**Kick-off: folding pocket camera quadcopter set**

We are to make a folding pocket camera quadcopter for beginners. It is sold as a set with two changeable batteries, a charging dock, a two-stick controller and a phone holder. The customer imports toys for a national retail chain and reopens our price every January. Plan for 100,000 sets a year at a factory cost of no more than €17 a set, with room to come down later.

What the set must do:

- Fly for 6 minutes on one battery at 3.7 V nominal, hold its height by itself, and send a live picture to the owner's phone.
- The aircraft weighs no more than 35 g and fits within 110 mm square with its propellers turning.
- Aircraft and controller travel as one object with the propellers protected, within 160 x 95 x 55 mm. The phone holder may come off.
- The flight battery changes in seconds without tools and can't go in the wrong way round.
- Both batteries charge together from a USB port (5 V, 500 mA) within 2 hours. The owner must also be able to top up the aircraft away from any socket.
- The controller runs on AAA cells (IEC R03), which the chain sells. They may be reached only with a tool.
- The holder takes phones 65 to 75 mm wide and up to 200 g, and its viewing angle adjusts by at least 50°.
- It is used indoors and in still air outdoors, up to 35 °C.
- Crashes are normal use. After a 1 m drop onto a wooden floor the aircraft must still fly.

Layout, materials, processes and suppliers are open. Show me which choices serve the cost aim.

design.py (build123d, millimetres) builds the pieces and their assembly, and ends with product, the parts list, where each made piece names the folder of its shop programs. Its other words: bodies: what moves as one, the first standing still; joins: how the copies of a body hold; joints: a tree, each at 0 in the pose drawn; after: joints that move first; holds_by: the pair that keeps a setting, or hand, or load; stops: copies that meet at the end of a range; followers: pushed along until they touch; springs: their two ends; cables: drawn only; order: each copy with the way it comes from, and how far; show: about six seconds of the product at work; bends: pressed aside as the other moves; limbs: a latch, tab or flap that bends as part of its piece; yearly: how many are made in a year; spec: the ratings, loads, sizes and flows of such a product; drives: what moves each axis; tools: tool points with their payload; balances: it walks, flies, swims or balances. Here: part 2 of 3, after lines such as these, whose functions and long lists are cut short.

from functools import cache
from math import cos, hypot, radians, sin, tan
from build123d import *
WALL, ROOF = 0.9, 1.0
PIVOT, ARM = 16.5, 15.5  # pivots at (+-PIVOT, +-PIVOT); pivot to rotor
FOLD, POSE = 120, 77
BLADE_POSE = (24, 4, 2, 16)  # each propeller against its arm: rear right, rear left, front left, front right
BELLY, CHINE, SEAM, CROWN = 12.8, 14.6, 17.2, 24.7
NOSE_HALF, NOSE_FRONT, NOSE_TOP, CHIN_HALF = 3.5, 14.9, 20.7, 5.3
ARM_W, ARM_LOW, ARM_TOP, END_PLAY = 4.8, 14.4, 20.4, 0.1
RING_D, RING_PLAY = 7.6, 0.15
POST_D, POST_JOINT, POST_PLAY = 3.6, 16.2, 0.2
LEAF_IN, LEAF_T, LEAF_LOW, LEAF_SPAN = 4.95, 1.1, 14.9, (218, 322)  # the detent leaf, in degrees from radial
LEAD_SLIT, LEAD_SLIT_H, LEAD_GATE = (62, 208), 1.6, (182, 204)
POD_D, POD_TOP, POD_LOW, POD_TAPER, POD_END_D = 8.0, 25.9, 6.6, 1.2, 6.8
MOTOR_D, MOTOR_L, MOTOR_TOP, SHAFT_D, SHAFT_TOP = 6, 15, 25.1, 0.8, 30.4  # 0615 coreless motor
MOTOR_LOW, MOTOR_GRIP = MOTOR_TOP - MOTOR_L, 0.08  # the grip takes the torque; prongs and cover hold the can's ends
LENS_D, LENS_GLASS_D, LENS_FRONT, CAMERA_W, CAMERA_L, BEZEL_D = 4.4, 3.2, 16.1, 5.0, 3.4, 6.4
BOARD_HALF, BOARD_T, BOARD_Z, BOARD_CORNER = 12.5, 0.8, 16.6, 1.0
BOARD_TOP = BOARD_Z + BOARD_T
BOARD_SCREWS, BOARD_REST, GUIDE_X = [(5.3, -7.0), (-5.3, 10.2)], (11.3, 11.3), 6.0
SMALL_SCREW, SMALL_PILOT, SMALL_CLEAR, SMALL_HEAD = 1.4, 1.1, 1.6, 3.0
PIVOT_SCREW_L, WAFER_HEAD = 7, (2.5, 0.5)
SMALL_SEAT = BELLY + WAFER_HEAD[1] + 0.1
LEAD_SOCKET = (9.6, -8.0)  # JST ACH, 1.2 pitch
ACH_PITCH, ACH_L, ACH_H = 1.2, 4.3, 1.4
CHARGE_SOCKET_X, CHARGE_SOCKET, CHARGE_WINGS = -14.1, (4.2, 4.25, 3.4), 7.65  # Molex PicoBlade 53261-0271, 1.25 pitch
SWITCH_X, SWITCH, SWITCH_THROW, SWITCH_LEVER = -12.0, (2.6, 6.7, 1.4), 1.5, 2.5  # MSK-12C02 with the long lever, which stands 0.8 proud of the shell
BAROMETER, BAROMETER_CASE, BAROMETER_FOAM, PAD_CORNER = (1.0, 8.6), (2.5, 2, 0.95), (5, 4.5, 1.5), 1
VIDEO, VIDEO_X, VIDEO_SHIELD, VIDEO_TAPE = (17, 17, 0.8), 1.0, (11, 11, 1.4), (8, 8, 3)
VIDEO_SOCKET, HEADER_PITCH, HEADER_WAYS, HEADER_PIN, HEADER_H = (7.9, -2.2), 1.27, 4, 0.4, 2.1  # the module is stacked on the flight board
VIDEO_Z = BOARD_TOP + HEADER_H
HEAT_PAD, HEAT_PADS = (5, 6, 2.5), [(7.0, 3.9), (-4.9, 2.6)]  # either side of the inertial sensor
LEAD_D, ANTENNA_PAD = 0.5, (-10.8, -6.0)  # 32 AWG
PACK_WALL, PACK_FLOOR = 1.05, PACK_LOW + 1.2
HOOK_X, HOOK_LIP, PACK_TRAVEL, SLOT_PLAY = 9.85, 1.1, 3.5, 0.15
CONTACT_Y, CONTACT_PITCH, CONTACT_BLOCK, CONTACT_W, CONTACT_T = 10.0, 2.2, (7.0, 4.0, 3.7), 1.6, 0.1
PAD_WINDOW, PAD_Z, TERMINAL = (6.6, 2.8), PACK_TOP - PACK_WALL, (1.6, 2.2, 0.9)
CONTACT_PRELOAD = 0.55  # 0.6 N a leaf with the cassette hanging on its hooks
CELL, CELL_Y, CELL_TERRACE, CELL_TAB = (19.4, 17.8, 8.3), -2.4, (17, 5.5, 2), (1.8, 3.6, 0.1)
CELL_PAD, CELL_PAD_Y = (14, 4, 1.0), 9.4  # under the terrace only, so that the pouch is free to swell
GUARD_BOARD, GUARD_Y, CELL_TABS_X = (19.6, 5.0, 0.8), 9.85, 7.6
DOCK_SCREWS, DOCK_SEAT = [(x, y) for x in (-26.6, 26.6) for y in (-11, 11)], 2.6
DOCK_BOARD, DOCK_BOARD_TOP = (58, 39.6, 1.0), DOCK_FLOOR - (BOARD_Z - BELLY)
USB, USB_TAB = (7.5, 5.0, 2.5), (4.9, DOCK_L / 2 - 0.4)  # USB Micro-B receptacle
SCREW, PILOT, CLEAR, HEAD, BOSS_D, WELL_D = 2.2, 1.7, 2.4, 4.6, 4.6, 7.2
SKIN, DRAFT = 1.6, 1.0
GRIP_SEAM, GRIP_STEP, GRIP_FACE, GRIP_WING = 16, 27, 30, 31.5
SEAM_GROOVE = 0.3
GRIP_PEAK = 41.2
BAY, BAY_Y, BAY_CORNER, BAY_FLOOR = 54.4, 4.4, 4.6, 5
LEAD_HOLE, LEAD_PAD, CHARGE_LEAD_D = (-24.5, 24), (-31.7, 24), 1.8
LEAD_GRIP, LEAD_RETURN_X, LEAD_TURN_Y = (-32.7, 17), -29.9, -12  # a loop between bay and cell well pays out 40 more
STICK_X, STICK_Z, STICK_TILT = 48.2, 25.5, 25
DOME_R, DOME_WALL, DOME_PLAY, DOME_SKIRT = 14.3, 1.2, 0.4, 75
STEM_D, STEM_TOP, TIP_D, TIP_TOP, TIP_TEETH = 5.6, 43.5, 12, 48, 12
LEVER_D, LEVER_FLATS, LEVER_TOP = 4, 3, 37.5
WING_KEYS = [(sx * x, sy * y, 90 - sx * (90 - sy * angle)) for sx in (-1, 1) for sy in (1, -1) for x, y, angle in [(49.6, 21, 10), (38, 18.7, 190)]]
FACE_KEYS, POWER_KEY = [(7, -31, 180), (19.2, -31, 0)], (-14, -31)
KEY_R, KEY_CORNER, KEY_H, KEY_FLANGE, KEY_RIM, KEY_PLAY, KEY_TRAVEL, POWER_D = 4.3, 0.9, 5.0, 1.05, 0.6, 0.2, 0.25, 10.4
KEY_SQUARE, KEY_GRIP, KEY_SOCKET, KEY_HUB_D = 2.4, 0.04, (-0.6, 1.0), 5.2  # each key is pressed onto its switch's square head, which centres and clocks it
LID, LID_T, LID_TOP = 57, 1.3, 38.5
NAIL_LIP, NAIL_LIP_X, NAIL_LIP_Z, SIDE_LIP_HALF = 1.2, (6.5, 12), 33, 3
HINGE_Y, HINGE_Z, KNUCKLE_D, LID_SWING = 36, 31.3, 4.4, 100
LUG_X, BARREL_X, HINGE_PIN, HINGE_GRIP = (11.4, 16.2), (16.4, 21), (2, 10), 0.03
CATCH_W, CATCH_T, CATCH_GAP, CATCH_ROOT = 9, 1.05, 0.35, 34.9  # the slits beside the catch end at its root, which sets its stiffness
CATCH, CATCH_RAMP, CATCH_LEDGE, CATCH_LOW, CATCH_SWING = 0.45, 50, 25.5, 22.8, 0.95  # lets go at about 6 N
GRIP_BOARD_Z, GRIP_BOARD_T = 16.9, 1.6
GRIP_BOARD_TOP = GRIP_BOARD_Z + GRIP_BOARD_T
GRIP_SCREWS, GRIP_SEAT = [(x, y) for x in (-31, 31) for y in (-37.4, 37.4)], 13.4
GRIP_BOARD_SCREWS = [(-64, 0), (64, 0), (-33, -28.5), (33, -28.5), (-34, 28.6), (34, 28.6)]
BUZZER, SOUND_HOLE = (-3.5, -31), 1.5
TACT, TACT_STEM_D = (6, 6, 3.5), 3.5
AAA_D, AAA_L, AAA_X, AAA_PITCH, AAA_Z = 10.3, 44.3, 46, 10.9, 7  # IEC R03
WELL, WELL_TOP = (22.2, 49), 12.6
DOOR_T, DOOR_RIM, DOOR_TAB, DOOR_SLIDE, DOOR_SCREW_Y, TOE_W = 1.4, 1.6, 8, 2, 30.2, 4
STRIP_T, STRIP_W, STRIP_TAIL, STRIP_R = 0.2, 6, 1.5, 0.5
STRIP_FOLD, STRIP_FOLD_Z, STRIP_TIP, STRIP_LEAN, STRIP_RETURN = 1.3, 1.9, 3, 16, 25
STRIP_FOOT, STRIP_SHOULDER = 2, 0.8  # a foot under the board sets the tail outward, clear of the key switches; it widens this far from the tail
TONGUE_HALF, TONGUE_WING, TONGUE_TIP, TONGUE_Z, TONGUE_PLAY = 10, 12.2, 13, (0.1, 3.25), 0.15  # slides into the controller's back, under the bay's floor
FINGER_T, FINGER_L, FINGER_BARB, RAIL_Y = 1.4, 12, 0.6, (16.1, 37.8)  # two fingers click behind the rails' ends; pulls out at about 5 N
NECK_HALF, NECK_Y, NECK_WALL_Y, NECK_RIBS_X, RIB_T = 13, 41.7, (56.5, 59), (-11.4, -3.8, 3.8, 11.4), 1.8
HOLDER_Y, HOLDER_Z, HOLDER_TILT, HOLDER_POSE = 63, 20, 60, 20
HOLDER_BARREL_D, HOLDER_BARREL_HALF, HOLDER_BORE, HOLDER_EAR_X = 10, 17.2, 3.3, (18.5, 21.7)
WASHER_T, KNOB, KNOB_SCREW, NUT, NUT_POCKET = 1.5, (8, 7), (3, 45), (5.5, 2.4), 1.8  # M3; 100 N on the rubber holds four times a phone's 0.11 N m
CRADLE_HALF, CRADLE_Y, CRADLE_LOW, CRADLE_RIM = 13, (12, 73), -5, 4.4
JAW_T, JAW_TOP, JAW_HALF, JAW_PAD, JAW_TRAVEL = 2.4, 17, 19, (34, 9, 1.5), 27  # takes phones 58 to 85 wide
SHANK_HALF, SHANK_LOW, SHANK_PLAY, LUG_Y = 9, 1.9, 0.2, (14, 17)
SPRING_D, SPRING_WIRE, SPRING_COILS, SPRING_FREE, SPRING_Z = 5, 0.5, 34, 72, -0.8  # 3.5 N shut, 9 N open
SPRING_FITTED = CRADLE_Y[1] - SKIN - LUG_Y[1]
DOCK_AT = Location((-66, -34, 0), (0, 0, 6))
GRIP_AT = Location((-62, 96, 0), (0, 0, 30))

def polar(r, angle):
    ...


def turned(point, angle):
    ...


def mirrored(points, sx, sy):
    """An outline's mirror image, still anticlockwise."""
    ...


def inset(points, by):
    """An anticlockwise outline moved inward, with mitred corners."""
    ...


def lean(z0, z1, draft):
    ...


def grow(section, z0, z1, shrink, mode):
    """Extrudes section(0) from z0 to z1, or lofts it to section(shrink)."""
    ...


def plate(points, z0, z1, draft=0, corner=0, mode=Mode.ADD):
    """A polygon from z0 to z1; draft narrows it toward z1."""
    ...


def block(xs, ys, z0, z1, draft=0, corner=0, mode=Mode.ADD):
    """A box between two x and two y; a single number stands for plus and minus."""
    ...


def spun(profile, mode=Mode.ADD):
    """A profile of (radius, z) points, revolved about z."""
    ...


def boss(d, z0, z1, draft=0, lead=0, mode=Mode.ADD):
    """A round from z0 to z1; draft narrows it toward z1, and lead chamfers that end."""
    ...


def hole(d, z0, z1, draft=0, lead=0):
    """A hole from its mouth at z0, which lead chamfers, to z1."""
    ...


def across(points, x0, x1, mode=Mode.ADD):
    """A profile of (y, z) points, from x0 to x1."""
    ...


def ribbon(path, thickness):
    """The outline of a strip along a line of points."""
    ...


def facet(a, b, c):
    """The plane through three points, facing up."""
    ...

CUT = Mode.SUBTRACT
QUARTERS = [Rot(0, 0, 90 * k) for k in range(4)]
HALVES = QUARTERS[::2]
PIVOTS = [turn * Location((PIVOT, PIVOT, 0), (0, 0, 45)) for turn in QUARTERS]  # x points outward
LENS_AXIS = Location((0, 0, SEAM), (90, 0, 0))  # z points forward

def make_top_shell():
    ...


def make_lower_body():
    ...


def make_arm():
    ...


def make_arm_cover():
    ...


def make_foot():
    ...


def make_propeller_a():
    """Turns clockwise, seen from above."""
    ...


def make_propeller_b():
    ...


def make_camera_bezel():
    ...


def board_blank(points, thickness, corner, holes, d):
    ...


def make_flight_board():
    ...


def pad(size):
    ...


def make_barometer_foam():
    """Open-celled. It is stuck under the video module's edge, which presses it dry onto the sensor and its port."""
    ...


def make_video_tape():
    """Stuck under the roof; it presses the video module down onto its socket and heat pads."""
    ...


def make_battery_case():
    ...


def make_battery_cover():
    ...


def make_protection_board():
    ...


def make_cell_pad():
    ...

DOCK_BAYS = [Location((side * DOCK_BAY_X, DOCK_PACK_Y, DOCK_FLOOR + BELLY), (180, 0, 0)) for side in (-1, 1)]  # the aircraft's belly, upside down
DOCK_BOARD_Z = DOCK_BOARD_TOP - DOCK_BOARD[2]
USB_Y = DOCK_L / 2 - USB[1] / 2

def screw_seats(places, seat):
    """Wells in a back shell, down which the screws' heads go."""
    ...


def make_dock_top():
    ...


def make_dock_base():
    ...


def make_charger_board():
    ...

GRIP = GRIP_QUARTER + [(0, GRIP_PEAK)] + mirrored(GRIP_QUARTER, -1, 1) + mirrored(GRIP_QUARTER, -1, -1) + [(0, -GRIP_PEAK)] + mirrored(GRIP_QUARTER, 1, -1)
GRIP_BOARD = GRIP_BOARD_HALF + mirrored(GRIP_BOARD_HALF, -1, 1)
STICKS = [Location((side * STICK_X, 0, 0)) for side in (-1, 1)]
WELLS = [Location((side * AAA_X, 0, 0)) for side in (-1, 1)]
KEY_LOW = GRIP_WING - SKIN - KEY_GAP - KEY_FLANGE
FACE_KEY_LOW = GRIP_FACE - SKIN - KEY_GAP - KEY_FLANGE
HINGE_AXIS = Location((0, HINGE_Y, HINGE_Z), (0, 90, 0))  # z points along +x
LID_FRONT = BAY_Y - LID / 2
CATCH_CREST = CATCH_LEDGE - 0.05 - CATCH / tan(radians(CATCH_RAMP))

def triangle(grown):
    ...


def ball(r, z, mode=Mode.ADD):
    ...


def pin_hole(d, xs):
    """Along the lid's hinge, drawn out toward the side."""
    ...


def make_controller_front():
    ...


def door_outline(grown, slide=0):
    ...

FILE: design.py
def back_recesses():
    """All that opens to the back: cell wells, door seats, screw wells and the slot for the phone holder."""
    x, y = WELL[0] / 2, WELL[1] / 2
    with Locations(*WELLS):
        plate(door_outline(0.15, DOOR_SLIDE), 0, DOOR_T, corner=0.8, mode=CUT)
        block(x, y, DOOR_T, WELL_TOP, draft=DRAFT / 2, mode=CUT)
        block(TOE_W / 2 + 0.2, (-y - DOOR_RIM - 0.15, -y + 1), DOOR_T, DOOR_T + SKIN, mode=CUT)  # for the door's toe
        with Locations((0, DOOR_SCREW_Y)):
            hole(PILOT, DOOR_T, DOOR_T + 7, lead=0.2)
    screw_seats(GRIP_SCREWS, GRIP_SEAT)
    mouth = (RAIL_Y[1], GRIP_PEAK + 1)
    block(TONGUE_HALF + TONGUE_PLAY, (TONGUE_TIP, mouth[1]), 0, SKIN, mode=CUT)
    block(TONGUE_WING + TONGUE_PLAY, mouth, 0, TONGUE_Z[1] + TONGUE_PLAY, DRAFT / 2, mode=CUT)


@cache
def make_controller_back():
    x, y = WELL[0] / 2, WELL[1] / 2
    with BuildPart() as groove:
        plate(inset(GRIP, -1), GRIP_SEAM, GRIP_SEAM - SEAM_GROOVE)
        plate(inset(GRIP, SEAM_GROOVE), GRIP_SEAM, GRIP_SEAM - SEAM_GROOVE, mode=CUT)
    with BuildPart() as back:
        plate(GRIP, GRIP_SEAM, 0, draft=DRAFT)
        plate(inset(GRIP, SKIN), GRIP_SEAM, SKIN, draft=DRAFT, mode=CUT)
        with Locations(*WELLS):  # two wells of two cells each
            plate(door_outline(SKIN, DOOR_SLIDE), 1, DOOR_T + SKIN)
            block(x + SKIN, y + SKIN, DOOR_T, WELL_TOP + SKIN, draft=DRAFT / 2)
            with Locations((0, DOOR_SCREW_Y)):
                boss(BOSS_D, DOOR_T + 1, DOOR_T + 7, draft=DRAFT / 2)
        plate(GRIP, GRIP_SEAM, 0, draft=DRAFT, mode=Mode.INTERSECT)
        with Locations(*GRIP_SCREWS):
            boss(WELL_D, 1, GRIP_SEAM, draft=DRAFT / 2)
            hole(BOSS_D, GRIP_SEAM, GRIP_SEAM - 1, lead=0.3)
            hole(CLEAR, GRIP_SEAT, GRIP_SEAM)
        with Locations(*GRIP_BOARD_SCREWS):
            boss(BOSS_D + 0.2, 1, GRIP_BOARD_Z, draft=DRAFT / 2)
            hole(PILOT + 0.1, GRIP_BOARD_Z, 2 * SKIN, DRAFT / 2, lead=0.2)
        with Locations((POWER_KEY[0], POWER_KEY[1]), ((FACE_KEYS[0][0] + FACE_KEYS[1][0]) / 2, POWER_KEY[1])):  # ribs under the keys on the board's bridge
            block(SKIN / 2, 3, 1, GRIP_BOARD_Z, draft=DRAFT / 2)
        with Locations(LEAD_GRIP):  # a fork pinches the charging lead against the board, so that no pull reaches its solder
            block((-2.3, CHARGE_LEAD_D / 2 + 0.9), SKIN / 2 + 0.1, 1, GRIP_BOARD_Z, draft=DRAFT / 2)
            block(CHARGE_LEAD_D / 2 - 0.1, SKIN, GRIP_BOARD_Z, GRIP_BOARD_Z - CHARGE_LEAD_D + 0.3, mode=CUT)
        for side in (-1, 1):  # rails for the phone holder, tied to the top wall
            rail = (side * (TONGUE_WING + TONGUE_PLAY), side * (TONGUE_WING + TONGUE_PLAY + 1.3))
            block(rail, (RAIL_Y[0], RAIL_Y[1] + 1), SKIN, TONGUE_Z[1])
            block(rail, (BAY_Y + BAY / 2 + SKIN + 0.4, RAIL_Y[1] + 1), SKIN, WELL_TOP, DRAFT / 2)
        add(groove.part, mode=CUT)
        back_recesses()
        with Locations(BUZZER):
            with GridLocations(2 * SOUND_HOLE, 2 * SOUND_HOLE, 3, 3):
                hole(SOUND_HOLE, SKIN, 0, DRAFT)
        with Locations(*WELLS):
            with GridLocations(AAA_PITCH, 2 * y - 4.2, 2, 2):  # the contacts hang in through these
                block(STRIP_W / 2 + 0.5, 2, WELL_TOP - 0.5, WELL_TOP + SKIN, draft=-10, mode=CUT)
            block(TOE_W / 2 + 0.2, (-y - DOOR_RIM - 4, -y - DOOR_RIM), SKIN, DOOR_T + SKIN + 1, mode=CUT)  # the toe lies here
    return back.part


@cache
def make_cell_door():
    end = -WELL[1] / 2 - DOOR_RIM
    with BuildPart() as door:
        plate(door_outline(0), 0, DOOR_T, corner=0.8)
        across([(end + 1.4, DOOR_T), (end + 1.4, SKIN + 1.2), (end - 1.6, SKIN + 1.2), (end - 1.6, SKIN + 0.3), (end - 1.1, SKIN + 0.05), (end, SKIN + 0.05), (end, DOOR_T)], -TOE_W / 2, TOE_W / 2)
        with GridLocations(AAA_PITCH, 1, 2, 1):
            block(0.5, 16, DOOR_T, AAA_Z - AAA_D / 2 - 0.05)
        with Locations((0, DOOR_SCREW_Y)):
            spun([(0, 0), (2.1, 0), (CLEAR / 2, 0.9), (CLEAR / 2, DOOR_T), (0, DOOR_T)], CUT)
    return door.part


def nail_lips(z0, z1):
    """Two beside the lid's catch, and one on each side."""
    for side in (-1, 1):
        block(tuple(side * x for x in NAIL_LIP_X), (LID_FRONT - NAIL_LIP, LID_FRONT + LID_T / 2), z0, z1)
        block((side * (LID - LID_T) / 2, side * (LID / 2 + NAIL_LIP)), (BAY_Y - SIDE_LIP_HALF, BAY_Y + SIDE_LIP_HALF), z0, z1)


@cache
def make_lid():
    low, r = GRIP_FACE, KNUCKLE_D / 2
    heel = 3.0  # lands on the face when the lid is open
    heel_back = (HINGE_Z - GRIP_FACE + heel * cos(radians(LID_SWING))) / sin(radians(LID_SWING))
    with BuildPart() as lid:
        with Locations((0, BAY_Y)):
            block(LID / 2, LID / 2, low, LID_TOP, draft=DRAFT, corner=BAY_CORNER + LID_T)
            fillet(lid.edges().group_by(Axis.Z)[-1], 1.5)
            block(LID / 2 - LID_T, LID / 2 - LID_T, low, LID_TOP - LID_T, draft=DRAFT, corner=BAY_CORNER, mode=CUT)
        for side in (-1, 1):
            lug = tuple(side * x for x in LUG_X)
            block(lug, (BAY_Y + LID / 2 - 0.6, HINGE_Y + heel_back), HINGE_Z - 1, HINGE_Z + heel)
            with Locations(HINGE_AXIS):
                boss(KNUCKLE_D, *lug)
            block((side * CATCH_W / 2, side * (CATCH_W / 2 + 1)), (LID_FRONT - 1, LID_FRONT + 2), low, CATCH_ROOT, draft=DRAFT, mode=CUT)
        nail_lips(NAIL_LIP_Z, NAIL_LIP_Z + LID_T)
        pin_hole(HINGE_PIN[0] + 0.2, LUG_X)
        barb, face = LID_FRONT - CATCH_GAP - CATCH, LID_FRONT - lean(low, CATCH_LEDGE, DRAFT)  # the catch
        ramp_top = CATCH_CREST + (face - barb) / tan(radians(CATCH_RAMP))
        across([(LID_FRONT, low), (face, ramp_top), (barb, CATCH_CREST), (barb, CATCH_CREST - 0.2), (face, CATCH_LOW), (face + CATCH_T, CATCH_LOW), (LID_FRONT + LID_T, low)], -CATCH_W / 2, CATCH_W / 2)
    return lid.part


def lever_section(grown, z0, z1, mode):
    def section(by):
        with BuildSketch() as lever:
            Circle(LEVER_D / 2 + grown)
            Rectangle(LEVER_D + 1, LEVER_FLATS + 2 * grown, mode=Mode.INTERSECT)
        return lever.sketch
    grow(section, z0, z1, 0, mode)


@cache
def make_stick_dome():
    with BuildPart() as dome:
        ball(DOME_R, STICK_Z)
        ball(DOME_R - DOME_WALL, STICK_Z, CUT)
        split(bisect_by=Plane.XY.offset(STICK_Z + DOME_R * cos(radians(DOME_SKIRT))), keep=Keep.TOP)
        boss(STEM_D, STICK_Z + DOME_R - 1, STEM_TOP + 1, draft=DRAFT / 2, lead=0.3)
        boss(LEVER_D + 2.4, STICK_Z + DOME_R - 1, LEVER_TOP - 4.5, draft=DRAFT / 2)
        lever_section(-0.02, LEVER_TOP - 4.5, LEVER_TOP, CUT)
        hole(PILOT, STEM_TOP + 1, LEVER_TOP, lead=0.2)
    return dome.part


@cache
def make_stick_tip():
    seat = STEM_TOP + 2.2
    with BuildPart() as tip:
        spun([(0, STEM_TOP - 0.5), (STEM_D / 2 + 1, STEM_TOP - 0.5), (STEM_D / 2 + 1.3, STEM_TOP + 1.2), (TIP_D / 2, TIP_TOP - 2), (TIP_D / 2, TIP_TOP - 0.5), (TIP_D / 2 - 0.5, TIP_TOP), (TIP_D / 2 - 1.1, TIP_TOP), (HEAD / 2, TIP_TOP - 0.7), (HEAD / 2, seat), (0, seat)])
        hole(STEM_D + 0.05, STEM_TOP - 0.5, STEM_TOP + 1, lead=0.2)
        hole(CLEAR, STEM_TOP, seat)
        with PolarLocations(TIP_D / 2 - 2.1, TIP_TEETH):
            boss(1.1, TIP_TOP - 1, TIP_TOP + 0.2, lead=0.2)
    return tip.part


def key_socket(top):
    """The square socket for a switch's head, cored out up to top."""
    half = (KEY_SQUARE - KEY_GRIP) / 2
    block(half, half, *KEY_SOCKET, mode=CUT)
    block(half + 0.25, half + 0.25, KEY_SOCKET[0], KEY_SOCKET[0] + 0.3, draft=45, mode=CUT)
    hole(KEY_SQUARE - 0.4, KEY_SOCKET[1], top, draft=DRAFT)


@cache
def make_key():
    with BuildPart() as key:
        plate(triangle(0), KEY_FLANGE, KEY_H, draft=DRAFT / 2, corner=KEY_CORNER)
        chamfer(key.edges().group_by(Axis.Z)[-1], 0.3)
        plate(triangle(KEY_RIM), 0, KEY_FLANGE, corner=KEY_CORNER + KEY_RIM)
        boss(KEY_HUB_D, 0, KEY_SOCKET[0])
        key_socket(KEY_H - 1.2)
    return key.part


@cache
def make_power_key():
    top = KEY_H + 0.5
    with BuildPart() as key:
        boss(POWER_D, KEY_FLANGE, top, draft=DRAFT / 2, lead=0.6)
        boss(POWER_D + 2 * KEY_RIM, 0, KEY_FLANGE)
        hole(POWER_D - 2.6, 0, top - 1.3, draft=DRAFT)
        boss(KEY_HUB_D + 0.2, top - 1, KEY_SOCKET[0], draft=DRAFT)
        key_socket(top - 1.3)
    return key.part


CONTACTS = [well * turn * Pos(x, lean(DOOR_T, WELL_TOP, DRAFT / 2) - WELL[1] / 2, 0) for well in WELLS for turn in HALVES for x in (-AAA_PITCH / 2, AAA_PITCH / 2)]
CONTACT_TAILS = [tuple((place * Pos(0, STRIP_T / 2 - STRIP_FOOT, 0)).position)[:2] for place in CONTACTS]


@cache
def make_controller_board():
    with BuildPart() as board:
        add(board_blank(GRIP_BOARD, GRIP_BOARD_T, 1, GRIP_BOARD_SCREWS, CLEAR))
        with Locations(*CONTACT_TAILS):
            hole(STRIP_TAIL + 0.3, 0, GRIP_BOARD_T)
    return board.part


def strip_path():
    """The corners of a cell contact's middle line, as (y, z): tail, the two corners of the foot and of the fold, crest and tip."""
    back, front = STRIP_T / 2, STRIP_T / 2 + STRIP_FOLD
    tail, foot = back - STRIP_FOOT, GRIP_BOARD_Z - STRIP_T / 2
    crest = (front + lean(STRIP_FOLD_Z, AAA_Z, STRIP_LEAN), AAA_Z)
    tip = turned((0, STRIP_TIP), STRIP_RETURN)
    return [(tail, GRIP_BOARD_TOP + 1), (tail, foot), (back, foot), (back, STRIP_FOLD_Z), (front, STRIP_FOLD_Z), crest, (crest[0] + tip[0], crest[1] + tip[1])]


@cache
def make_cell_contact():
    """A leaf folded back on itself. Its back lies on the well's end wall, which takes the cell's push, so the soldered tail carries only current.
    The crest is drawn 0.65 into the cell, so that it still presses on the shortest one; the tip lands on the back before the fold can take a set."""
    path = strip_path()
    tail, top = path[0]
    with BuildPart() as strip:
        with BuildLine(Plane.YZ):
            FilletPolyline(*path, radius=STRIP_R + STRIP_T / 2)
        with BuildSketch(Plane.XY.offset(top)):
            with Locations((0, tail)):
                Rectangle(STRIP_W, STRIP_T)
        sweep()
        for side in (-1, 1):
            block((side * STRIP_TAIL / 2, side * STRIP_W), (tail - STRIP_T, tail + STRIP_SHOULDER), WELL_TOP, top, mode=CUT)
    return strip.part


# ---- Phone holder ----
HOLDER_AXIS = Location((0, HOLDER_Y, HOLDER_Z))
CROSSWISE = Rot(0, 90, 0)  # z points along +x
CRADLE_TOP, JAW_BACK = CRADLE_RIM + SKIN, CRADLE_Y[0] - JAW_T
TONGUE_STEP, NUT_FLOOR = SKIN + 0.1, NUT_POCKET - HOLDER_EAR_X[1]


def both_ways(xs, ys, low, parting, top, corner=0):
    """A block that is widest at its parting."""
    for z in low, top:
        block(xs, ys, parting, z, DRAFT / 2, corner)


@cache
def make_holder_stem():
    low, top = TONGUE_Z
    r, (front, back), finger = HOLDER_BARREL_D / 2, NECK_WALL_Y, TONGUE_WING - FINGER_T
    barb = [(TONGUE_WING - 0.3, TONGUE_TIP), (TONGUE_WING + FINGER_BARB, TONGUE_TIP + 2.2), (TONGUE_WING + FINGER_BARB, RAIL_Y[0] - 0.45), (TONGUE_WING, RAIL_Y[0] + 0.05)]
    wing = [(finger, TONGUE_TIP), *barb, (TONGUE_WING, NECK_Y + 1), (0, NECK_Y + 1), (0, TONGUE_TIP + FINGER_L), (finger, TONGUE_TIP + FINGER_L)]
    with BuildPart() as stem:
        block(finger - 1, (TONGUE_TIP, NECK_Y), low, top, corner=0.6)
        block(TONGUE_HALF, (TONGUE_TIP + FINGER_L, NECK_Y + 1), low, top)
        for side in (-1, 1):
            plate(mirrored(wing, side, 1), TONGUE_STEP, top)
        across([(NECK_Y, low), (back, low), (back + 0.8, HOLDER_Z - r / 2), (back, HOLDER_Z), (front + 0.2, HOLDER_Z), (front, top), (NECK_Y, top)], -NECK_HALF, NECK_HALF)
        for x in NECK_RIBS_X:
            with BuildPart(mode=Mode.PRIVATE) as rib:
                block((x - RIB_T / 2, x + RIB_T / 2), (NECK_Y, front + 1), top, HOLDER_Z, DRAFT / 2)
                split(bisect_by=facet((0, NECK_Y, 2 * top), (1, NECK_Y, 2 * top), (0, front, HOLDER_Z - 1)), keep=Keep.BOTTOM)
            add(rib.part)
        with Locations(HOLDER_AXIS):
            with Locations(CROSSWISE):
                spun([(0, -HOLDER_BARREL_HALF), (r - 0.1, -HOLDER_BARREL_HALF), (r, -NECK_HALF), (r, NECK_HALF), (r - 0.1, HOLDER_BARREL_HALF), (0, HOLDER_BARREL_HALF)])
            block(5, (0, r + 2.5), -2, 0)  # the cradle's two stops
            block(5, (-2, 0), 0, r + 2.5)
            with Locations(CROSSWISE):
                for side in (-1, 1):
                    hole(HOLDER_BORE + 0.1, side * HOLDER_BARREL_HALF, 0, DRAFT / 2, lead=0.3)
    return stem.part


def cradle_room():
    """The room for the slider, and the mouth through which its shank leaves."""
    block(CRADLE_HALF - SKIN, (CRADLE_Y[0], CRADLE_Y[1] - SKIN), CRADLE_RIM, CRADLE_LOW + SKIN, DRAFT / 2, mode=CUT)
    block(SHANK_HALF + SHANK_PLAY, (CRADLE_Y[1] - 2 * SKIN, CRADLE_Y[1] + 1), SHANK_LOW - 0.1, CRADLE_RIM, mode=CUT)


def nut_pocket(z0, z1, mode):
    with Locations(CROSSWISE):
        plate([polar((NUT[0] + 0.1) / 2 / cos(radians(30)), 60 * k) for k in range(6)], z0, z1, mode=mode)


def holder_ear(xs):
    r = HOLDER_BARREL_D / 2
    with BuildPart() as drafted:
        both_ways(xs, CRADLE_Y[0], -r - 1, 0, r + 1)
    with BuildPart() as ear:
        with BuildSketch(Plane.YZ):
            Circle(r)
            Rectangle(JAW_BACK + 1, 2 * r, align=(Align.MIN, Align.CENTER))
            Circle(HOLDER_BORE / 2, mode=CUT)
        extrude(amount=max(xs, key=abs))
        add(drafted.part, mode=Mode.INTERSECT)
    return ear.part


def holder_gusset(xs):
    """Its two edges end the tilt."""
    r, rise, reach = HOLDER_BARREL_D / 2 + 0.3, 90 - HOLDER_TILT, JAW_BACK + 0.5
    with BuildPart() as gusset:
        across([(r, 0), (reach, 0), (reach, lean(0, reach, rise)), (r + 0.1, lean(0, r + 0.1, rise))], *sorted(xs))
        block(xs, (0, CRADLE_Y[0]), 0, JAW_TOP, DRAFT, mode=Mode.INTERSECT)
    return gusset.part


@cache
def make_holder_cradle():
    r, trough = HOLDER_BARREL_D / 2, SPRING_D / 2 + 0.25
    with BuildPart() as cradle:
        block(CRADLE_HALF, (CRADLE_Y[0] - 1, CRADLE_Y[1]), CRADLE_RIM, CRADLE_LOW, DRAFT / 2)
        cradle_room()
        both_ways(HOLDER_EAR_X[1] + 0.3, (JAW_BACK, CRADLE_Y[0]), CRADLE_LOW, 0, JAW_TOP)
        for side in (-1, 1):
            block((side * trough, side * (trough + 1.2)), (CRADLE_Y[0] - 0.5, CRADLE_Y[1] - 1), CRADLE_LOW + SKIN, SHANK_LOW - 0.1, DRAFT / 2)  # the spring's trough
            add(holder_ear(tuple(side * x for x in HOLDER_EAR_X)))
            add(holder_gusset((side * 3, side * (3 + SKIN))))
        nut_pocket(NUT_FLOOR, -HOLDER_EAR_X[1], CUT)
    return cradle.part


@cache
def make_holder_cover():
    """The phone lies on it. Three ribs locate it in the cradle for welding."""
    inside = CRADLE_HALF - SKIN - 0.1
    with BuildPart() as cover:
        block(CRADLE_HALF, (CRADLE_Y[0] + 0.05, CRADLE_Y[1]), CRADLE_RIM, CRADLE_TOP, DRAFT)
        block(inside, (CRADLE_Y[0] + 0.1, CRADLE_Y[0] + 1.3), CRADLE_RIM, CRADLE_RIM - 1.5, DRAFT)
        for side in (-1, 1):
            block((side * (SHANK_HALF + 2 * SHANK_PLAY), side * inside), (CRADLE_Y[1] - SKIN - 1.3, CRADLE_Y[1] - SKIN - 0.1), CRADLE_RIM, CRADLE_RIM - 1.5, DRAFT)
    return cover.part


@cache
def make_holder_jaw():
    """Its shank, with the shoulders that end its travel and the lug for the spring."""
    wide, end = CRADLE_HALF - SKIN - SHANK_PLAY, CRADLE_Y[1]
    shoulder = end - SKIN - 1.3 - JAW_TRAVEL
    half = [(wide, LUG_Y[0]), (wide, shoulder), (SHANK_HALF, shoulder), (SHANK_HALF, end + 1)]
    with BuildPart() as jaw:
        plate(half + mirrored(half, -1, 1), SHANK_LOW, CRADLE_RIM - 0.1, corner=0.3)
        block(SPRING_D / 2, LUG_Y, SHANK_LOW, CRADLE_LOW + SKIN + SHANK_PLAY, DRAFT / 2)
        both_ways(JAW_HALF, (end, end + JAW_T), CRADLE_LOW, SHANK_LOW, JAW_TOP, corner=0.8)
    return jaw.part


@cache
def make_holder_spring():
    with BuildPart() as spring:
        boss(SPRING_D, 0, SPRING_FITTED)
        hole(SPRING_D - 2 * SPRING_WIRE, 0, SPRING_FITTED)
    return spring.part


@cache
def make_jaw_pad():
    return pad(JAW_PAD)


@cache
def make_friction_washer():
    with BuildPart() as washer:
        boss(HOLDER_BARREL_D, 0, WASHER_T)
        hole(HOLDER_BORE, 0, WASHER_T)
    return washer.part


# ---- Bought parts ----
@cache
def make_motor_can():
    """Can, end cap and the fixed magnet with its two sleeve bearings."""
    r, bore, low, top = MOTOR_D / 2, SHAFT_D / 2 + 0.02, MOTOR_LOW, MOTOR_TOP
    with BuildPart() as can:
        spun([(0, low), (r, low), (r, top - 0.2), (r - 0.2, top), (1.1, top), (1.1, top + 0.6), (bore, top + 0.6), (bore, low + 3.2), (2, low + 3.2), (2, top - 0.6),
              (r - 0.35, top - 0.6), (r - 0.35, low + 1.8), (bore, low + 1.8), (bore, low + 0.8), (0, low + 0.8)])
    return can.part


@cache
def make_motor_rotor():
    """Shaft, commutator disc and cup winding."""
    r, low = SHAFT_D / 2, MOTOR_LOW
    with BuildPart() as rotor:
        spun([(0, low + 0.8), (r, low + 0.8), (r, low + 2), (2.5, low + 2), (2.5, MOTOR_TOP - 1), (2.15, MOTOR_TOP - 1), (2.15, low + 3.1), (r, low + 3.1), (r, SHAFT_TOP - 0.1), (r - 0.1, SHAFT_TOP), (0, SHAFT_TOP)])
    return rotor.part


@cache
def make_camera():
    """z is the line of sight."""
    wall = NOSE_FRONT - WALL - 0.05
    with BuildPart() as camera:
        block(CAMERA_W / 2, CAMERA_W / 2, wall - CAMERA_L + 0.1, wall, corner=0.4)
        boss(LENS_D, wall, LENS_FRONT, lead=0.15)
        hole(LENS_GLASS_D, LENS_FRONT, LENS_FRONT - 0.6)
        hole(LENS_GLASS_D + 0.6, LENS_FRONT - 0.6, LENS_FRONT - 0.9)
    return camera.part


@cache
def make_lens():
    with BuildPart() as lens:
        ball(3.2, LENS_FRONT - 3.25)
        boss(LENS_GLASS_D, LENS_FRONT - 0.6, LENS_FRONT, mode=Mode.INTERSECT)
        boss(LENS_GLASS_D + 0.6, LENS_FRONT - 0.6, LENS_FRONT - 0.9)
    return lens.part


@cache
def make_barometer():
    with BuildPart() as sensor:
        block(BAROMETER_CASE[0] / 2, BAROMETER_CASE[1] / 2, 0, BAROMETER_CASE[2], corner=0.2)
        with Locations((0.7, 0.4)):
            hole(0.3, BAROMETER_CASE[2], 0.4)
    return sensor.part


@cache
def make_video_module():
    with BuildPart() as module:
        block(VIDEO[0] / 2, VIDEO[1] / 2, 0, VIDEO[2], corner=1)
        block(VIDEO_SHIELD[0] / 2, VIDEO_SHIELD[1] / 2, VIDEO[2], VIDEO[2] + VIDEO_SHIELD[2], corner=0.4)
        block(3, (-VIDEO[1] / 2 + 0.3, -VIDEO_SHIELD[1] / 2 - 0.5), VIDEO[2], VIDEO[2] + 0.9)  # the camera's flex connector
        with Locations((VIDEO_SOCKET[0] - VIDEO_X, VIDEO_SOCKET[1])), header_ways():
            hole(HEADER_PIN + 0.1, 0, VIDEO[2])
    return module.part


def header_ways():
    return GridLocations(1, HEADER_PITCH, 1, HEADER_WAYS)


@cache
def make_video_socket():
    with BuildPart() as socket:
        block(0.9, HEADER_WAYS * HEADER_PITCH / 2 + 0.15, 0, HEADER_H)
        with header_ways():
            hole(HEADER_PIN - 0.02, HEADER_H, 0.2, lead=0.25)
    return socket.part


@cache
def make_video_plug():
    """Its carrier lies on the module, and its pins pass through it."""
    seat = HEADER_H + VIDEO[2]
    with BuildPart() as plug:
        block(0.5, HEADER_WAYS * HEADER_PITCH / 2, seat, seat + 1)
        with header_ways():
            boss(HEADER_PIN, seat, 0.4, lead=0.1)
    return plug.part


@cache
def make_heat_pad():
    return pad(HEAT_PAD)


@cache
def make_motor_socket():
    """JST ACH header: the plug drops in from above, its leads leave toward -y."""
    half = ACH_PITCH + 0.9
    with BuildPart() as socket:
        block(half, ACH_L / 2, 0, ACH_H)
        block(half - 0.7, (-ACH_L / 2, ACH_L / 2 - 0.7), 0.2, ACH_H, mode=CUT)
        block((half - 1.1, half), (ACH_L / 2 - 1.2, ACH_L / 2), 0, ACH_H)  # the key
    return socket.part


@cache
def make_motor_plug():
    half = ACH_PITCH + 0.2
    with BuildPart() as plug:
        block(half, (-ACH_L / 2, ACH_L / 2 - 0.7), 0.2, ACH_H)
        block((half - 0.4, half), (ACH_L / 2 - 1.2, ACH_L / 2), 0, ACH_H, mode=CUT)
    return plug.part


@cache
def make_charge_socket():
    length, width, height = CHARGE_SOCKET
    with BuildPart() as socket:
        block((0, length), width / 2, 0, height)
        block((0.8, 3.4), CHARGE_WINGS / 2, 0, 2.4)  # the two solder tabs in their wings
        block((0, 3.2), width / 2 - 0.45, 0.45, height - 0.45, mode=CUT)
        for y in (-0.625, 0.625):
            block((0.8, 3.2), (y - 0.15, y + 0.15), 1.3, 1.7)
    return socket.part


@cache
def make_power_switch():
    with BuildPart() as switch:
        block(SWITCH[0] / 2, SWITCH[1] / 2, -SWITCH[2], 0)
        block((-SWITCH[0] / 2, 0), 0.65 + SWITCH_THROW / 2, -1.15, -0.25, mode=CUT)
    return switch.part


@cache
def make_switch_slider():
    with BuildPart() as slider:
        block((-SWITCH[0] / 2 - SWITCH_LEVER, -0.05), 0.65, -1.1, -0.3)
    return slider.part

def leaf_root(mode):
    """A leaf's anchor, moulded into the block."""
    block(CONTACT_W / 2, (0.9, 1.5), BOARD_Z - 0.76, BOARD_Z - 0.3, mode=mode)
    block(CONTACT_W / 2 + 0.15, (0.6, 1.8), BOARD_Z - 0.3, BOARD_Z - 0.15, mode=mode)


@cache
def make_contact_block():
    """In the aircraft's heights, under the board."""
    w, length, height = CONTACT_BLOCK
    with BuildPart() as housing:
        block(w / 2, length / 2, BOARD_Z - height, BOARD_Z)
        with GridLocations(CONTACT_PITCH, 1, 3, 1):
            block(CONTACT_W / 2 + 0.1, length / 2 - 0.3, BOARD_Z - height, BOARD_Z - 0.6, mode=CUT)
            leaf_root(CUT)
    return housing.part


@cache
def make_contact_leaf():
    """Folded three times, so that it gives 1.2 N a mm and stays under 450 MPa."""
    root, tip = BOARD_Z - 0.66, PAD_Z + TERMINAL[2] - CONTACT_PRELOAD + CONTACT_T / 2  # drawn into the terminal by its preload
    folds = [(1.5, 0), (-1.55, 0.55), (-1.55, 0.95), (1.55, 1.45), (1.55, 1.85), (-1.55, 2.35)]
    path = [(y, root - drop) for y, drop in folds] + [(-1.55, tip + 1.1), (-0.2, tip), (0.2, tip), (1.4, tip + 0.95)]
    with BuildPart() as leaf:
        across(ribbon(path, CONTACT_T), -CONTACT_W / 2, CONTACT_W / 2)
        leaf_root(Mode.ADD)
    return leaf.part


@cache
def make_terminal():
    with BuildPart() as terminal:
        block(TERMINAL[0] / 2, TERMINAL[1] / 2, 0, TERMINAL[2], corner=0.2)
    return terminal.part


@cache
def make_cell():
    """Taped to the case's top, with 0.75 under it to swell. Its tabs are soldered to the board while straight, and then folded over.."""
    w, length, thick = CELL
    end, (tab_w, tab_l, tab_t) = length / 2 + CELL_TERRACE[1], CELL_TAB
    fold, board = end + 0.15, thick - GUARD_BOARD[2] - tab_t / 2
    with BuildPart() as cell:
        block(w / 2, length / 2, 0, thick)
        fillet(cell.edges().filter_by(Axis.Y), 1.5)
        block(CELL_TERRACE[0] / 2, (0, end), 0, CELL_TERRACE[2])
        with Locations((-CELL_TABS_X, 0), (CELL_TABS_X, 0)):
            across(ribbon([(end - 1, CELL_TERRACE[2] / 2), (fold, CELL_TERRACE[2] / 2), (fold, board), (fold - tab_l, board)], tab_t), -tab_w / 2, tab_w / 2)
    return cell.part


@cache
def make_usb_socket():
    """USB Micro-B: a mouth of 6.9 x 1.85 toward +y."""
    w, length, height = USB
    with BuildPart() as socket:
        block(w / 2, length / 2, 0, height)
        block(3.45, (length / 2 - 3.5, length / 2), 0.3, 2.15, mode=CUT)
        block(2.5, (length / 2 - 3.5, length / 2 - 0.8), 1.25, 1.85)
    return socket.part


@cache
def make_stick_module():
    top = STICK_Z + 4.5
    with BuildPart() as module:
        block(8, 8, GRIP_BOARD_TOP, top, corner=1)
        block((8, 11), 4.5, GRIP_BOARD_TOP, top - 1, corner=0.5)  # the two potentiometers
        block(4.5, (8, 11), GRIP_BOARD_TOP, top - 1, corner=0.5)
        block(3.5, (-12, -8), GRIP_BOARD_TOP, GRIP_BOARD_TOP + 3.5)  # the push switch
        block(6.5, 6.5, GRIP_BOARD_TOP + 1, top, mode=CUT)
        with Locations(Location((0, 0, STICK_Z), (0, 90, 0))):
            hole(2.6, -8, 8)
    return module.part


@cache
def make_stick_lever():
    with BuildPart() as lever:
        lever_section(0, STICK_Z - 2, LEVER_TOP, Mode.ADD)
        with Locations(Location((0, 0, STICK_Z), (90, 0, 0))):
            boss(1.5, -3.2, 3.2)
    return lever.part


@cache
def make_stick_yoke():
    with BuildPart() as yoke:
        block(6.4, 3.2, STICK_Z - 1.8, STICK_Z + 1.8)
        block(4.4, LEVER_FLATS / 2 + 0.05, STICK_Z - 1.8, STICK_Z + 1.8, mode=CUT)
        with Locations(Location((0, 0, STICK_Z), (90, 0, 0))):
            hole(1.6, -3.2, 3.2)
        with Locations(*[turn * Location((0, 0, STICK_Z), (0, 90, 0)) for turn in HALVES]):
            boss(2.5, 6.4, 8)
    return yoke.part


@cache
def make_tact_switch():
    with BuildPart() as switch:
        block(TACT[0] / 2, TACT[1] / 2, 0, TACT[2], corner=0.3)
        hole(TACT_STEM_D + 0.1, TACT[2], 1 - KEY_TRAVEL)
    return switch.part


def tact_stem(key_low):
    with BuildPart() as stem:
        shoulder, top = (key_low - GRIP_BOARD_TOP + z for z in KEY_SOCKET)
        boss(TACT_STEM_D, 1, shoulder)
        block(KEY_SQUARE / 2, KEY_SQUARE / 2, shoulder, top)
    return stem.part


@cache
def make_charge_plug():
    with BuildPart() as plug:
        block((0, 11), 2.8, 0, 4, corner=0.8)
        block((-3.5, 0), 1.7, 0.4, 3.6)
        block((11, 15.4), 1.6, 0.8, 3.2)  # the nose reaches 4.1 through the shell's window to the socket's floor
    return plug.part


@cache
def make_aaa_cell():
    r = AAA_D / 2
    with BuildPart() as cell:
        spun([(0, 0), (r - 0.4, 0), (r, 0.5), (r, 42.6), (r - 0.4, 43.1), (1.85, 43.1), (1.85, AAA_L), (0, AAA_L)])
    return cell.part


@cache
def make_hinge_pin():
    with BuildPart() as pin:
        boss(HINGE_PIN[0], 0, HINGE_PIN[1])
        chamfer(pin.edges().filter_by(GeomType.CIRCLE), 0.2)
        with PolarLocations(HINGE_PIN[0] / 2, 12):  # the knurl
            block(0.1, 0.08, 0.4, BARREL_X[1] - BARREL_X[0] - 0.6, mode=CUT)
    return pin.part


@cache
def make_thumb_screw():
    with BuildPart() as screw:
        boss(KNOB_SCREW[0], 0, -KNOB_SCREW[1], lead=0.3)
        boss(KNOB[0], 0, KNOB[1], lead=0.6)
        with PolarLocations(KNOB[0] / 2, 24):  # the knurl
            block(0.25, 0.2, 1, KNOB[1], mode=CUT)
    return screw.part


@cache
def make_holder_nut():
    with BuildPart() as nut:
        plate([polar(NUT[0] / 2 / cos(radians(30)), 60 * k) for k in range(6)], 0, NUT[1])
        hole(KNOB_SCREW[0], 0, NUT[1])
    return nut.part


def cross_recess(d, top):
    with Locations(*QUARTERS[:2]):
        block(0.55 * d, 0.11 * d, top, top - 0.4 * d, mode=CUT)


@cache
def tapping_screw(d, length):
    r, head, height = d / 2, 0.95 * d, 0.83 * d
    with BuildPart() as screw:
        spun([(0, -length), (0.2 * r, -length), (r, 0.8 * d - length), (r, 0), (head, 0), (head, 0.58 * height), (0.68 * head, height), (0, height)])
        cross_recess(d, height)
    return screw.part


@cache
def make_pivot_screw():
    r, (head, height) = SMALL_SCREW / 2, WAFER_HEAD
    with BuildPart() as screw:
        spun([(0, -PIVOT_SCREW_L), (0.6 * r, -PIVOT_SCREW_L), (r, 0.6 - PIVOT_SCREW_L), (r, 0), (head / 2, 0), (head / 2, height - 0.1), (head / 2 - 0.2, height), (0, height)])
        cross_recess(SMALL_SCREW, height)
    return screw.part


@cache
def make_door_screw():
    r = SCREW / 2
    with BuildPart() as screw:
        spun([(0, -6.5), (0.2 * r, -6.5), (r, -4.8), (r, -1.0), (2.1, 0), (0, 0)])
        cross_recess(SCREW, 0)
    return screw.part


# ---- Places ----
ARMS = [pivot * Rot(0, 0, POSE) for pivot in PIVOTS]  # rear right, rear left, front left, front right
PODS = [arm * Pos(ARM, 0, 0) for arm in ARMS]
ROTORS = [pod * Rot(0, 0, angle) for pod, angle in zip(PODS, BLADE_POSE)]
LEAD_SOCKETS = [Rot(0, 0, 90 * (k + 1)) * Pos(*LEAD_SOCKET, BOARD_TOP) for k in range(4)]
VIDEO_PLACE = Pos(*VIDEO_SOCKET, BOARD_TOP)
SWITCH_PLACE = Pos(SWITCH_X, 0, BOARD_Z)
BELLIES = [Location()] + [DOCK_AT * bay_place for bay_place in DOCK_BAYS]
PACKS = [BELLIES[0], BELLIES[2]]  # one under the aircraft, one in the dock's right bay
CELL_Z = PAD_Z - CELL[2]
KEYS = [GRIP_AT * Location((x, y, low), (0, 0, angle)) for keys, low in ((WING_KEYS, KEY_LOW), (FACE_KEYS, FACE_KEY_LOW)) for x, y, angle in keys]
WING_SWITCHES, FACE_SWITCHES = ([GRIP_AT * Location((x, y, GRIP_BOARD_TOP), (0, 0, angle)) for x, y, angle in keys] for keys in (WING_KEYS, FACE_KEYS + [(*POWER_KEY, 0)]))
AAA_PLACES = [GRIP_AT * well * turn * Location((AAA_PITCH / 2, -AAA_L / 2, AAA_Z), (-90, 0, 0)) for well in WELLS for turn in HALVES]
PLUG = (10, BAY_Y + BAY / 2 - 3.4)
PLUG_PLACE = GRIP_AT * Pos(*PLUG, BAY_FLOOR)
FROM_BELOW = Rot(180, 0, 0)
HOLDER_HINGE = GRIP_AT * HOLDER_AXIS
CRADLE = HOLDER_HINGE * Rot(HOLDER_POSE, 0, 0)
JAW_PAD_Z = (CRADLE_TOP + JAW_TOP) / 2
JAW_PADS = [CRADLE * Location((0, y, JAW_PAD_Z), (turn, 0, 0)) for y, turn in ((CRADLE_Y[0] - 0.1, -90), (CRADLE_Y[1] + 0.1, 90))]

if __name__ == "__main__":
    assembly = Compound(children=[
        Location() * make_lower_body(),  # Lower body-1
        Location() * make_top_shell(),  # Top shell-1
        *[place * make_arm() for place in ARMS],  # Arm
        *[place * make_arm_cover() for place in ARMS],  # Arm cover
        *[place * make_foot() for place in PODS],  # Foot
        *[place * make_motor_can() for place in PODS],  # Motor can
        *[place * make_motor_rotor() for place in ROTORS],  # Motor rotor
        *[place * make_propeller_a() for place in ROTORS[1::2]],  # Propeller A
        *[place * make_propeller_b() for place in ROTORS[::2]],  # Propeller B
        *[place * Pos(0, 0, SMALL_SEAT) * FROM_BELOW * make_pivot_screw() for place in PIVOTS],  # Pivot screw
        LENS_AXIS * make_camera(),  # Camera-1
        LENS_AXIS * make_lens(),  # Camera lens-1
        LENS_AXIS * Pos(0, 0, NOSE_FRONT) * make_camera_bezel(),  # Camera bezel-1
        Pos(0, 0, BOARD_Z) * make_flight_board(),  # Flight board-1
        *[Pos(*place, BOARD_TOP) * tapping_screw(SMALL_SCREW, 4) for place in BOARD_SCREWS],  # Board screw
        *[place * make_motor_socket() for place in LEAD_SOCKETS],  # Motor socket
        *[place * make_motor_plug() for place in LEAD_SOCKETS],  # Motor plug
        VIDEO_PLACE * make_video_socket(),  # Video socket-1
        VIDEO_PLACE * make_video_plug(),  # Video plug-1
        Pos(CHARGE_SOCKET_X, 0, BOARD_TOP) * make_charge_socket(),  # Charging socket-1
        SWITCH_PLACE * make_power_switch(),  # Power switch-1
        SWITCH_PLACE * Pos(0, -SWITCH_THROW / 2, 0) * make_switch_slider(),  # Switch slider-1
        Pos(*BAROMETER, BOARD_TOP) * make_barometer(),  # Barometer-1
        Pos(BAROMETER[0], BAROMETER[1] - 0.7, VIDEO_Z - BAROMETER_FOAM[2]) * make_barometer_foam(),  # Barometer foam-1
        *[Pos(*place, BOARD_TOP) * make_heat_pad() for place in HEAT_PADS],  # Heat pad
        Pos(VIDEO_X, 0, VIDEO_Z) * make_video_module(),  # Video module-1
        Pos(VIDEO_X / 2, 0, CROWN - ROOF - VIDEO_TAPE[2]) * Rot(0, 0, 45) * make_video_tape(),  # Video tape-1
        *[place * Pos(0, CONTACT_Y, 0) * make_contact_block() for place in BELLIES],  # Contact block
        *[place * Pos(k * CONTACT_PITCH, CONTACT_Y, 0) * make_contact_leaf() for place in BELLIES for k in (-1, 0, 1)],  # Contact leaf
        *[place * make_battery_case() for place in PACKS],  # Battery case
        *[place * make_battery_cover() for place in PACKS],  # Battery cover
        *[place * Pos(0, CELL_Y, CELL_Z) * make_cell() for place in PACKS],  # Pouch cell
        *[place * Pos(0, CELL_PAD_Y, PACK_FLOOR) * make_cell_pad() for place in PACKS],  # Cell pad
        *[place * Pos(0, GUARD_Y, PAD_Z - GUARD_BOARD[2]) * make_protection_board() for place in PACKS],  # Protection board
        *[place * Pos(k * CONTACT_PITCH, GUARD_Y, PAD_Z) * make_terminal() for place in PACKS for k in (-1, 0, 1)],  # Battery terminal
        DOCK_AT * make_dock_base(),  # Dock base-1
        DOCK_AT * make_dock_top(),  # Dock top-1
        DOCK_AT * Pos(0, 0, DOCK_BOARD_Z) * make_charger_board(),  # Charger board-1
        DOCK_AT * Pos(0, USB_Y, DOCK_BOARD_TOP) * make_usb_socket(),  # USB inlet-1
        *[DOCK_AT * Pos(*place, DOCK_SEAT) * FROM_BELOW * tapping_screw(SCREW, 8) for place in DOCK_SCREWS],  # Dock screw
        GRIP_AT * make_controller_back(),  # Controller back-1
        GRIP_AT * make_controller_front(),  # Controller front-1
        GRIP_AT * Pos(0, 0, GRIP_BOARD_Z) * make_controller_board(),  # Controller board-1
        *[GRIP_AT * Pos(*place, GRIP_BOARD_TOP) * tapping_screw(SCREW, 6.5) for place in GRIP_BOARD_SCREWS],  # Controller board screw
        *[GRIP_AT * Pos(*place, GRIP_SEAT) * FROM_BELOW * tapping_screw(SCREW, 9.5) for place in GRIP_SCREWS],  # Shell screw
        *[GRIP_AT * place * make_stick_module() for place in STICKS],  # Stick module
        *[GRIP_AT * place * make_stick_yoke() for place in STICKS],  # Stick yoke
        *[GRIP_AT * place * make_stick_lever() for place in STICKS],  # Stick lever
        *[GRIP_AT * place * make_stick_dome() for place in STICKS],  # Stick dome
        *[GRIP_AT * place * make_stick_tip() for place in STICKS],  # Stick tip
        *[GRIP_AT * place * Pos(0, 0, STEM_TOP + 2.2) * tapping_screw(SCREW, 6.5) for place in STICKS],  # Stick screw
        *[place * make_key() for place in KEYS],  # Key
        GRIP_AT * Pos(*POWER_KEY, FACE_KEY_LOW) * make_power_key(),  # Power key-1
        *[place * make_tact_switch() for place in WING_SWITCHES],  # Wing switch
        *[place * tact_stem(KEY_LOW) for place in WING_SWITCHES],  # Wing switch stem
        *[place * make_tact_switch() for place in FACE_SWITCHES],  # Face switch
        *[place * tact_stem(FACE_KEY_LOW) for place in FACE_SWITCHES],  # Face switch stem
        GRIP_AT * make_lid(),  # Lid-1
        *[GRIP_AT * HINGE_AXIS * turn * Pos(0, 0, -BARREL_X[1]) * make_hinge_pin() for turn in (Location(), FROM_BELOW)],  # Hinge pin
        *[GRIP_AT * place * make_cell_contact() for place in CONTACTS],  # Cell contact
        *[place * make_aaa_cell() for place in AAA_PLACES],  # AAA cell
        *[GRIP_AT * place * make_cell_door() for place in WELLS],  # Cell door
        *[GRIP_AT * place * Pos(0, DOOR_SCREW_Y, 0) * FROM_BELOW * make_door_screw() for place in WELLS],  # Door screw
        PLUG_PLACE * make_charge_plug(),  # Charging plug-1
        GRIP_AT * make_holder_stem(),  # Holder stem-1
        *[HOLDER_HINGE * turn * CROSSWISE * Pos(0, 0, HOLDER_BARREL_HALF) * make_friction_washer() for turn in HALVES],  # Friction washer
        CRADLE * make_holder_cradle(),  # Holder cradle-1
        CRADLE * make_holder_cover(),  # Holder cover-1
        CRADLE * make_holder_jaw(),  # Holder jaw-1
        CRADLE * Location((0, LUG_Y[1], SPRING_Z), (-90, 0, 0)) * make_holder_spring(),  # Holder spring-1
        *[place * make_jaw_pad() for place in JAW_PADS],  # Jaw pad
        CRADLE * CROSSWISE * Pos(0, 0, HOLDER_EAR_X[1]) * make_thumb_screw(),  # Thumb screw-1
        CRADLE * CROSSWISE * Pos(0, 0, NUT_FLOOR - NUT[1]) * make_holder_nut(),  # Holder nut-1
    ])


# ---- The product ----
def at(place, *point):
    return [round(v, 3) for v in (place * Pos(*point)).position]


def way(place, *direction):
    return [round(v, 4) for v in (place * Pos(*direction)).position - place.position]


def copies(name, count, first=1):
    return [f"{name}-{k}" for k in range(first, first + count)]


def made(name, material, finish, **more):
    return {name: {"folder": name.lower().replace(" ", "_"), "material": material, "finish": finish, **more}}


def bought(names, what, material, finish, grams, **more):
    """A bought part, or the parts of one bought unit with the mass of each."""
    names, grams = ([v] if isinstance(names, str) else v for v in (names, grams))
    return {name: {"bought": what, "material": material, "finish": finish, "grams": g, **more} for name, g in zip(names, grams)}


def put(names, source=None, travel=20):
    return {"put": [names] if isinstance(names, str) else names, **({"from": source, "travel": travel} if source else {})}


def cable(d, colour, *legs):
    """Each leg is a body, a place on it, and a point with its direction in that place."""
    return {"d": d, "finish": f"{colour} plastic", "through": [[body, at(place, *point), way(place, *heading)] for body, place, point, heading in legs]}


def motor_lead(k, side, colour):
    """From the can's end, up the pod's duct, along the arm in a wave that pays out as it folds, round the post and out to its plug."""
    arm, y, z, r = f"{CORNERS[k]} arm", 0.3 * side, SEAM + 0.9 + 0.3 * side, (POST_D + RING_D) / 4 - WALL / 2
    round_post = lambda angle: ((*polar(r, angle), z), (*polar(1, angle - 90), 0))
    gate = sum(LEAD_GATE) / 2
    in_arm = [((ARM - 0.7, y, MOTOR_LOW), DOWN), ((ARM - 2.3, y, POD_LOW + 1.4), (-1, 0, 0)), ((ARM - 3.9, y, MOTOR_LOW - 0.4), UP), ((ARM - 3.9, y, ARM_LOW + 0.4), UP),
              ((ARM - 4.5, y, SEAM), (-0.2, 0, 1)), ((ARM - 6.2, y, ARM_TOP - 1.6), (-1, 0, 0)), ((ARM - 7.8, y, SEAM + 0.3), (-0.5, 0, -1)), ((ARM - 9.5, y, SEAM - 0.8), (-1, 0, 0)),
              ((3.4, y - 0.5, z - 0.1), (-1, -0.4, 0.4)), round_post(305), round_post(270)]
    return cable(LEAD_D, colour, *[(arm, ARMS[k], *leg) for leg in in_arm], ("frame", PIVOTS[k], *round_post(257)),
                 ("frame", PIVOTS[k], (*polar(RING_D / 2 + 0.7, gate), z), (*polar(1, gate), 0)),
                 ("frame", LEAD_SOCKETS[k], (side * ACH_PITCH / 2, -ACH_L / 2, 0.8), (0, 1, 0)))


def wire(d, colour, place, *points):
    """A lead on the frame; each point is a place and a direction."""
    return cable(d, colour, *[("frame", place, point, heading) for point, heading in points])


def terminals(n):
    return copies("Battery terminal", 3, 3 * n - 2)


def battery_steps(n):
    place = PACKS[n - 1]
    inward = way(place, 0, 0, -1)
    cell = {"group": f"guarded cell {n}", "steps": [put(f"Protection board-{n}"), put(terminals(n), way(place, 0, 0, 1)), put(f"Pouch cell-{n}", inward)]}
    cover = {"group": f"battery cover {n}", "steps": [put(f"Battery cover-{n}"), put(f"Cell pad-{n}", way(place, 0, 0, 1))]}
    return {"group": f"battery {n}", "steps": [put(f"Battery case-{n}"), cell, put(f"@guarded cell {n}", inward), cover, put(f"@battery cover {n}", inward)]}


def hook_in(n):
    return {"put": [f"@battery {n}"], "path": [way(PACKS[n - 1], 0, PACK_TRAVEL, 0), way(PACKS[n - 1], 0, 0, -15)]}


def contact_unit(n):
    return [f"Contact block-{n}", *copies("Contact leaf", 3, 3 * n - 2)]


def battery(n):
    return [f"{name}-{n}" for name in ("Battery case", "Battery cover", "Pouch cell", "Cell pad", "Protection board")] + terminals(n)


def detent_leaf(k):
    root = POST_D / 2 + 0.1
    low, high = (at(QUARTERS[k], PIVOT + x, PIVOT + y, z) for x, y, z in ((root, -6.5, CHINE + 0.1), (6.5, 1.0, SEAM + 0.1)))
    return {"name": f"{CORNERS[k]} detent", "of": "Lower body-1", "box": [list(map(min, low, high)), list(map(max, low, high))],
            "at": at(QUARTERS[k], PIVOT + root, PIVOT - ((LEAF_IN + LEAF_T / 2) ** 2 - root ** 2) ** 0.5, (LEAF_LOW + SEAM) / 2), "axis": DOWN, "range": [0, 8]}


UP, DOWN, BACK, FORWARD, HERE = [0, 0, 1], [0, 0, -1], [0, 1, 0], [0, -1, 0], Location()
LEAD_HIGH, LEAD_BEND = GRIP_BOARD_Z - CHARGE_LEAD_D / 2, 3 * CHARGE_LEAD_D + 0.2
CORNERS = ["rear right", "rear left", "front left", "front right"]
PROPELLERS = ["Propeller B-1", "Propeller A-1", "Propeller B-2", "Propeller A-2"]
SPIN = [1, -1, 1, -1]
SIDES = ["left", "right"]
KEY_CAPS = copies("Key", 10) + ["Power key-1"]
SWITCHES = copies("Wing switch", 8) + copies("Face switch", 3)
STEMS = copies("Wing switch stem", 8) + copies("Face switch stem", 3)
KEY_NAMES = ["speed key", "flip key", "landing key", "take-off key", "back trim key", "forward trim key", "right trim key", "left trim key", "return key", "headless key", "power key"]
BLACK, GLOSS, GREY, SLATE, MASK = "#1c1c1e plastic", "#0b0b0c plastic", "#4c4c4e plastic", "#3d3c42 plastic", "#1d5c33 plastic"
BLADES_ASIDE = (25, 95, 50, 175)  # against their arms, while one arm folds: its own propeller and the next three
FOLDED_BLADES = {f"{corner} rotor": BLADES_ASIDE[0] - angle for corner, angle in zip(CORNERS, BLADE_POSE)}

product = {
    "name": "Folding pocket camera quadcopter with controller, phone holder and charging dock",
    "yearly": 100000,
    "balances": True,
    "pieces": {
        **made("Lower body", "ABS", GREY), **made("Top shell", "ABS", BLACK), **made("Arm", "PA6", GREY), **made("Arm cover", "PA6", GREY),
        **made("Foot", "TPE", "#303032 rubber"), **made("Propeller A", "PP", "#727274 plastic"), **made("Propeller B", "PP", "#727274 plastic"),
        **made("Camera bezel", "ABS", GLOSS), **made("Flight board", "FR4", MASK),
        **made("Barometer foam", "foam", "black foam"), **made("Video tape", "foam", "white foam"),
        **made("Battery case", "ABS", GREY), **made("Battery cover", "ABS", GREY), **made("Cell pad", "foam", "black foam"), **made("Protection board", "FR4", MASK),
        **made("Dock base", "ABS", SLATE), **made("Dock top", "ABS", SLATE), **made("Charger board", "FR4", MASK),
        **made("Controller back", "ABS", SLATE), **made("Controller front", "ABS", SLATE), **made("Controller board", "FR4", MASK),
        **made("Stick dome", "ABS", GLOSS), **made("Stick tip", "ABS", GLOSS), **made("Key", "ABS", BLACK), **made("Power key", "ABS", BLACK),
        **made("Lid", "PC", "clear"), **made("Cell door", "ABS", SLATE), **made("Cell contact", "phosphor bronze", "nickel", flexible=True),
        **made("Holder stem", "ABS", SLATE), **made("Holder cradle", "ABS", SLATE), **made("Holder cover", "ABS", SLATE), **made("Holder jaw", "ABS", SLATE),
        **made("Holder spring", "spring steel", "steel"), **made("Jaw pad", "rubber EPDM", "black rubber"), **made("Friction washer", "rubber EPDM", "black rubber"),
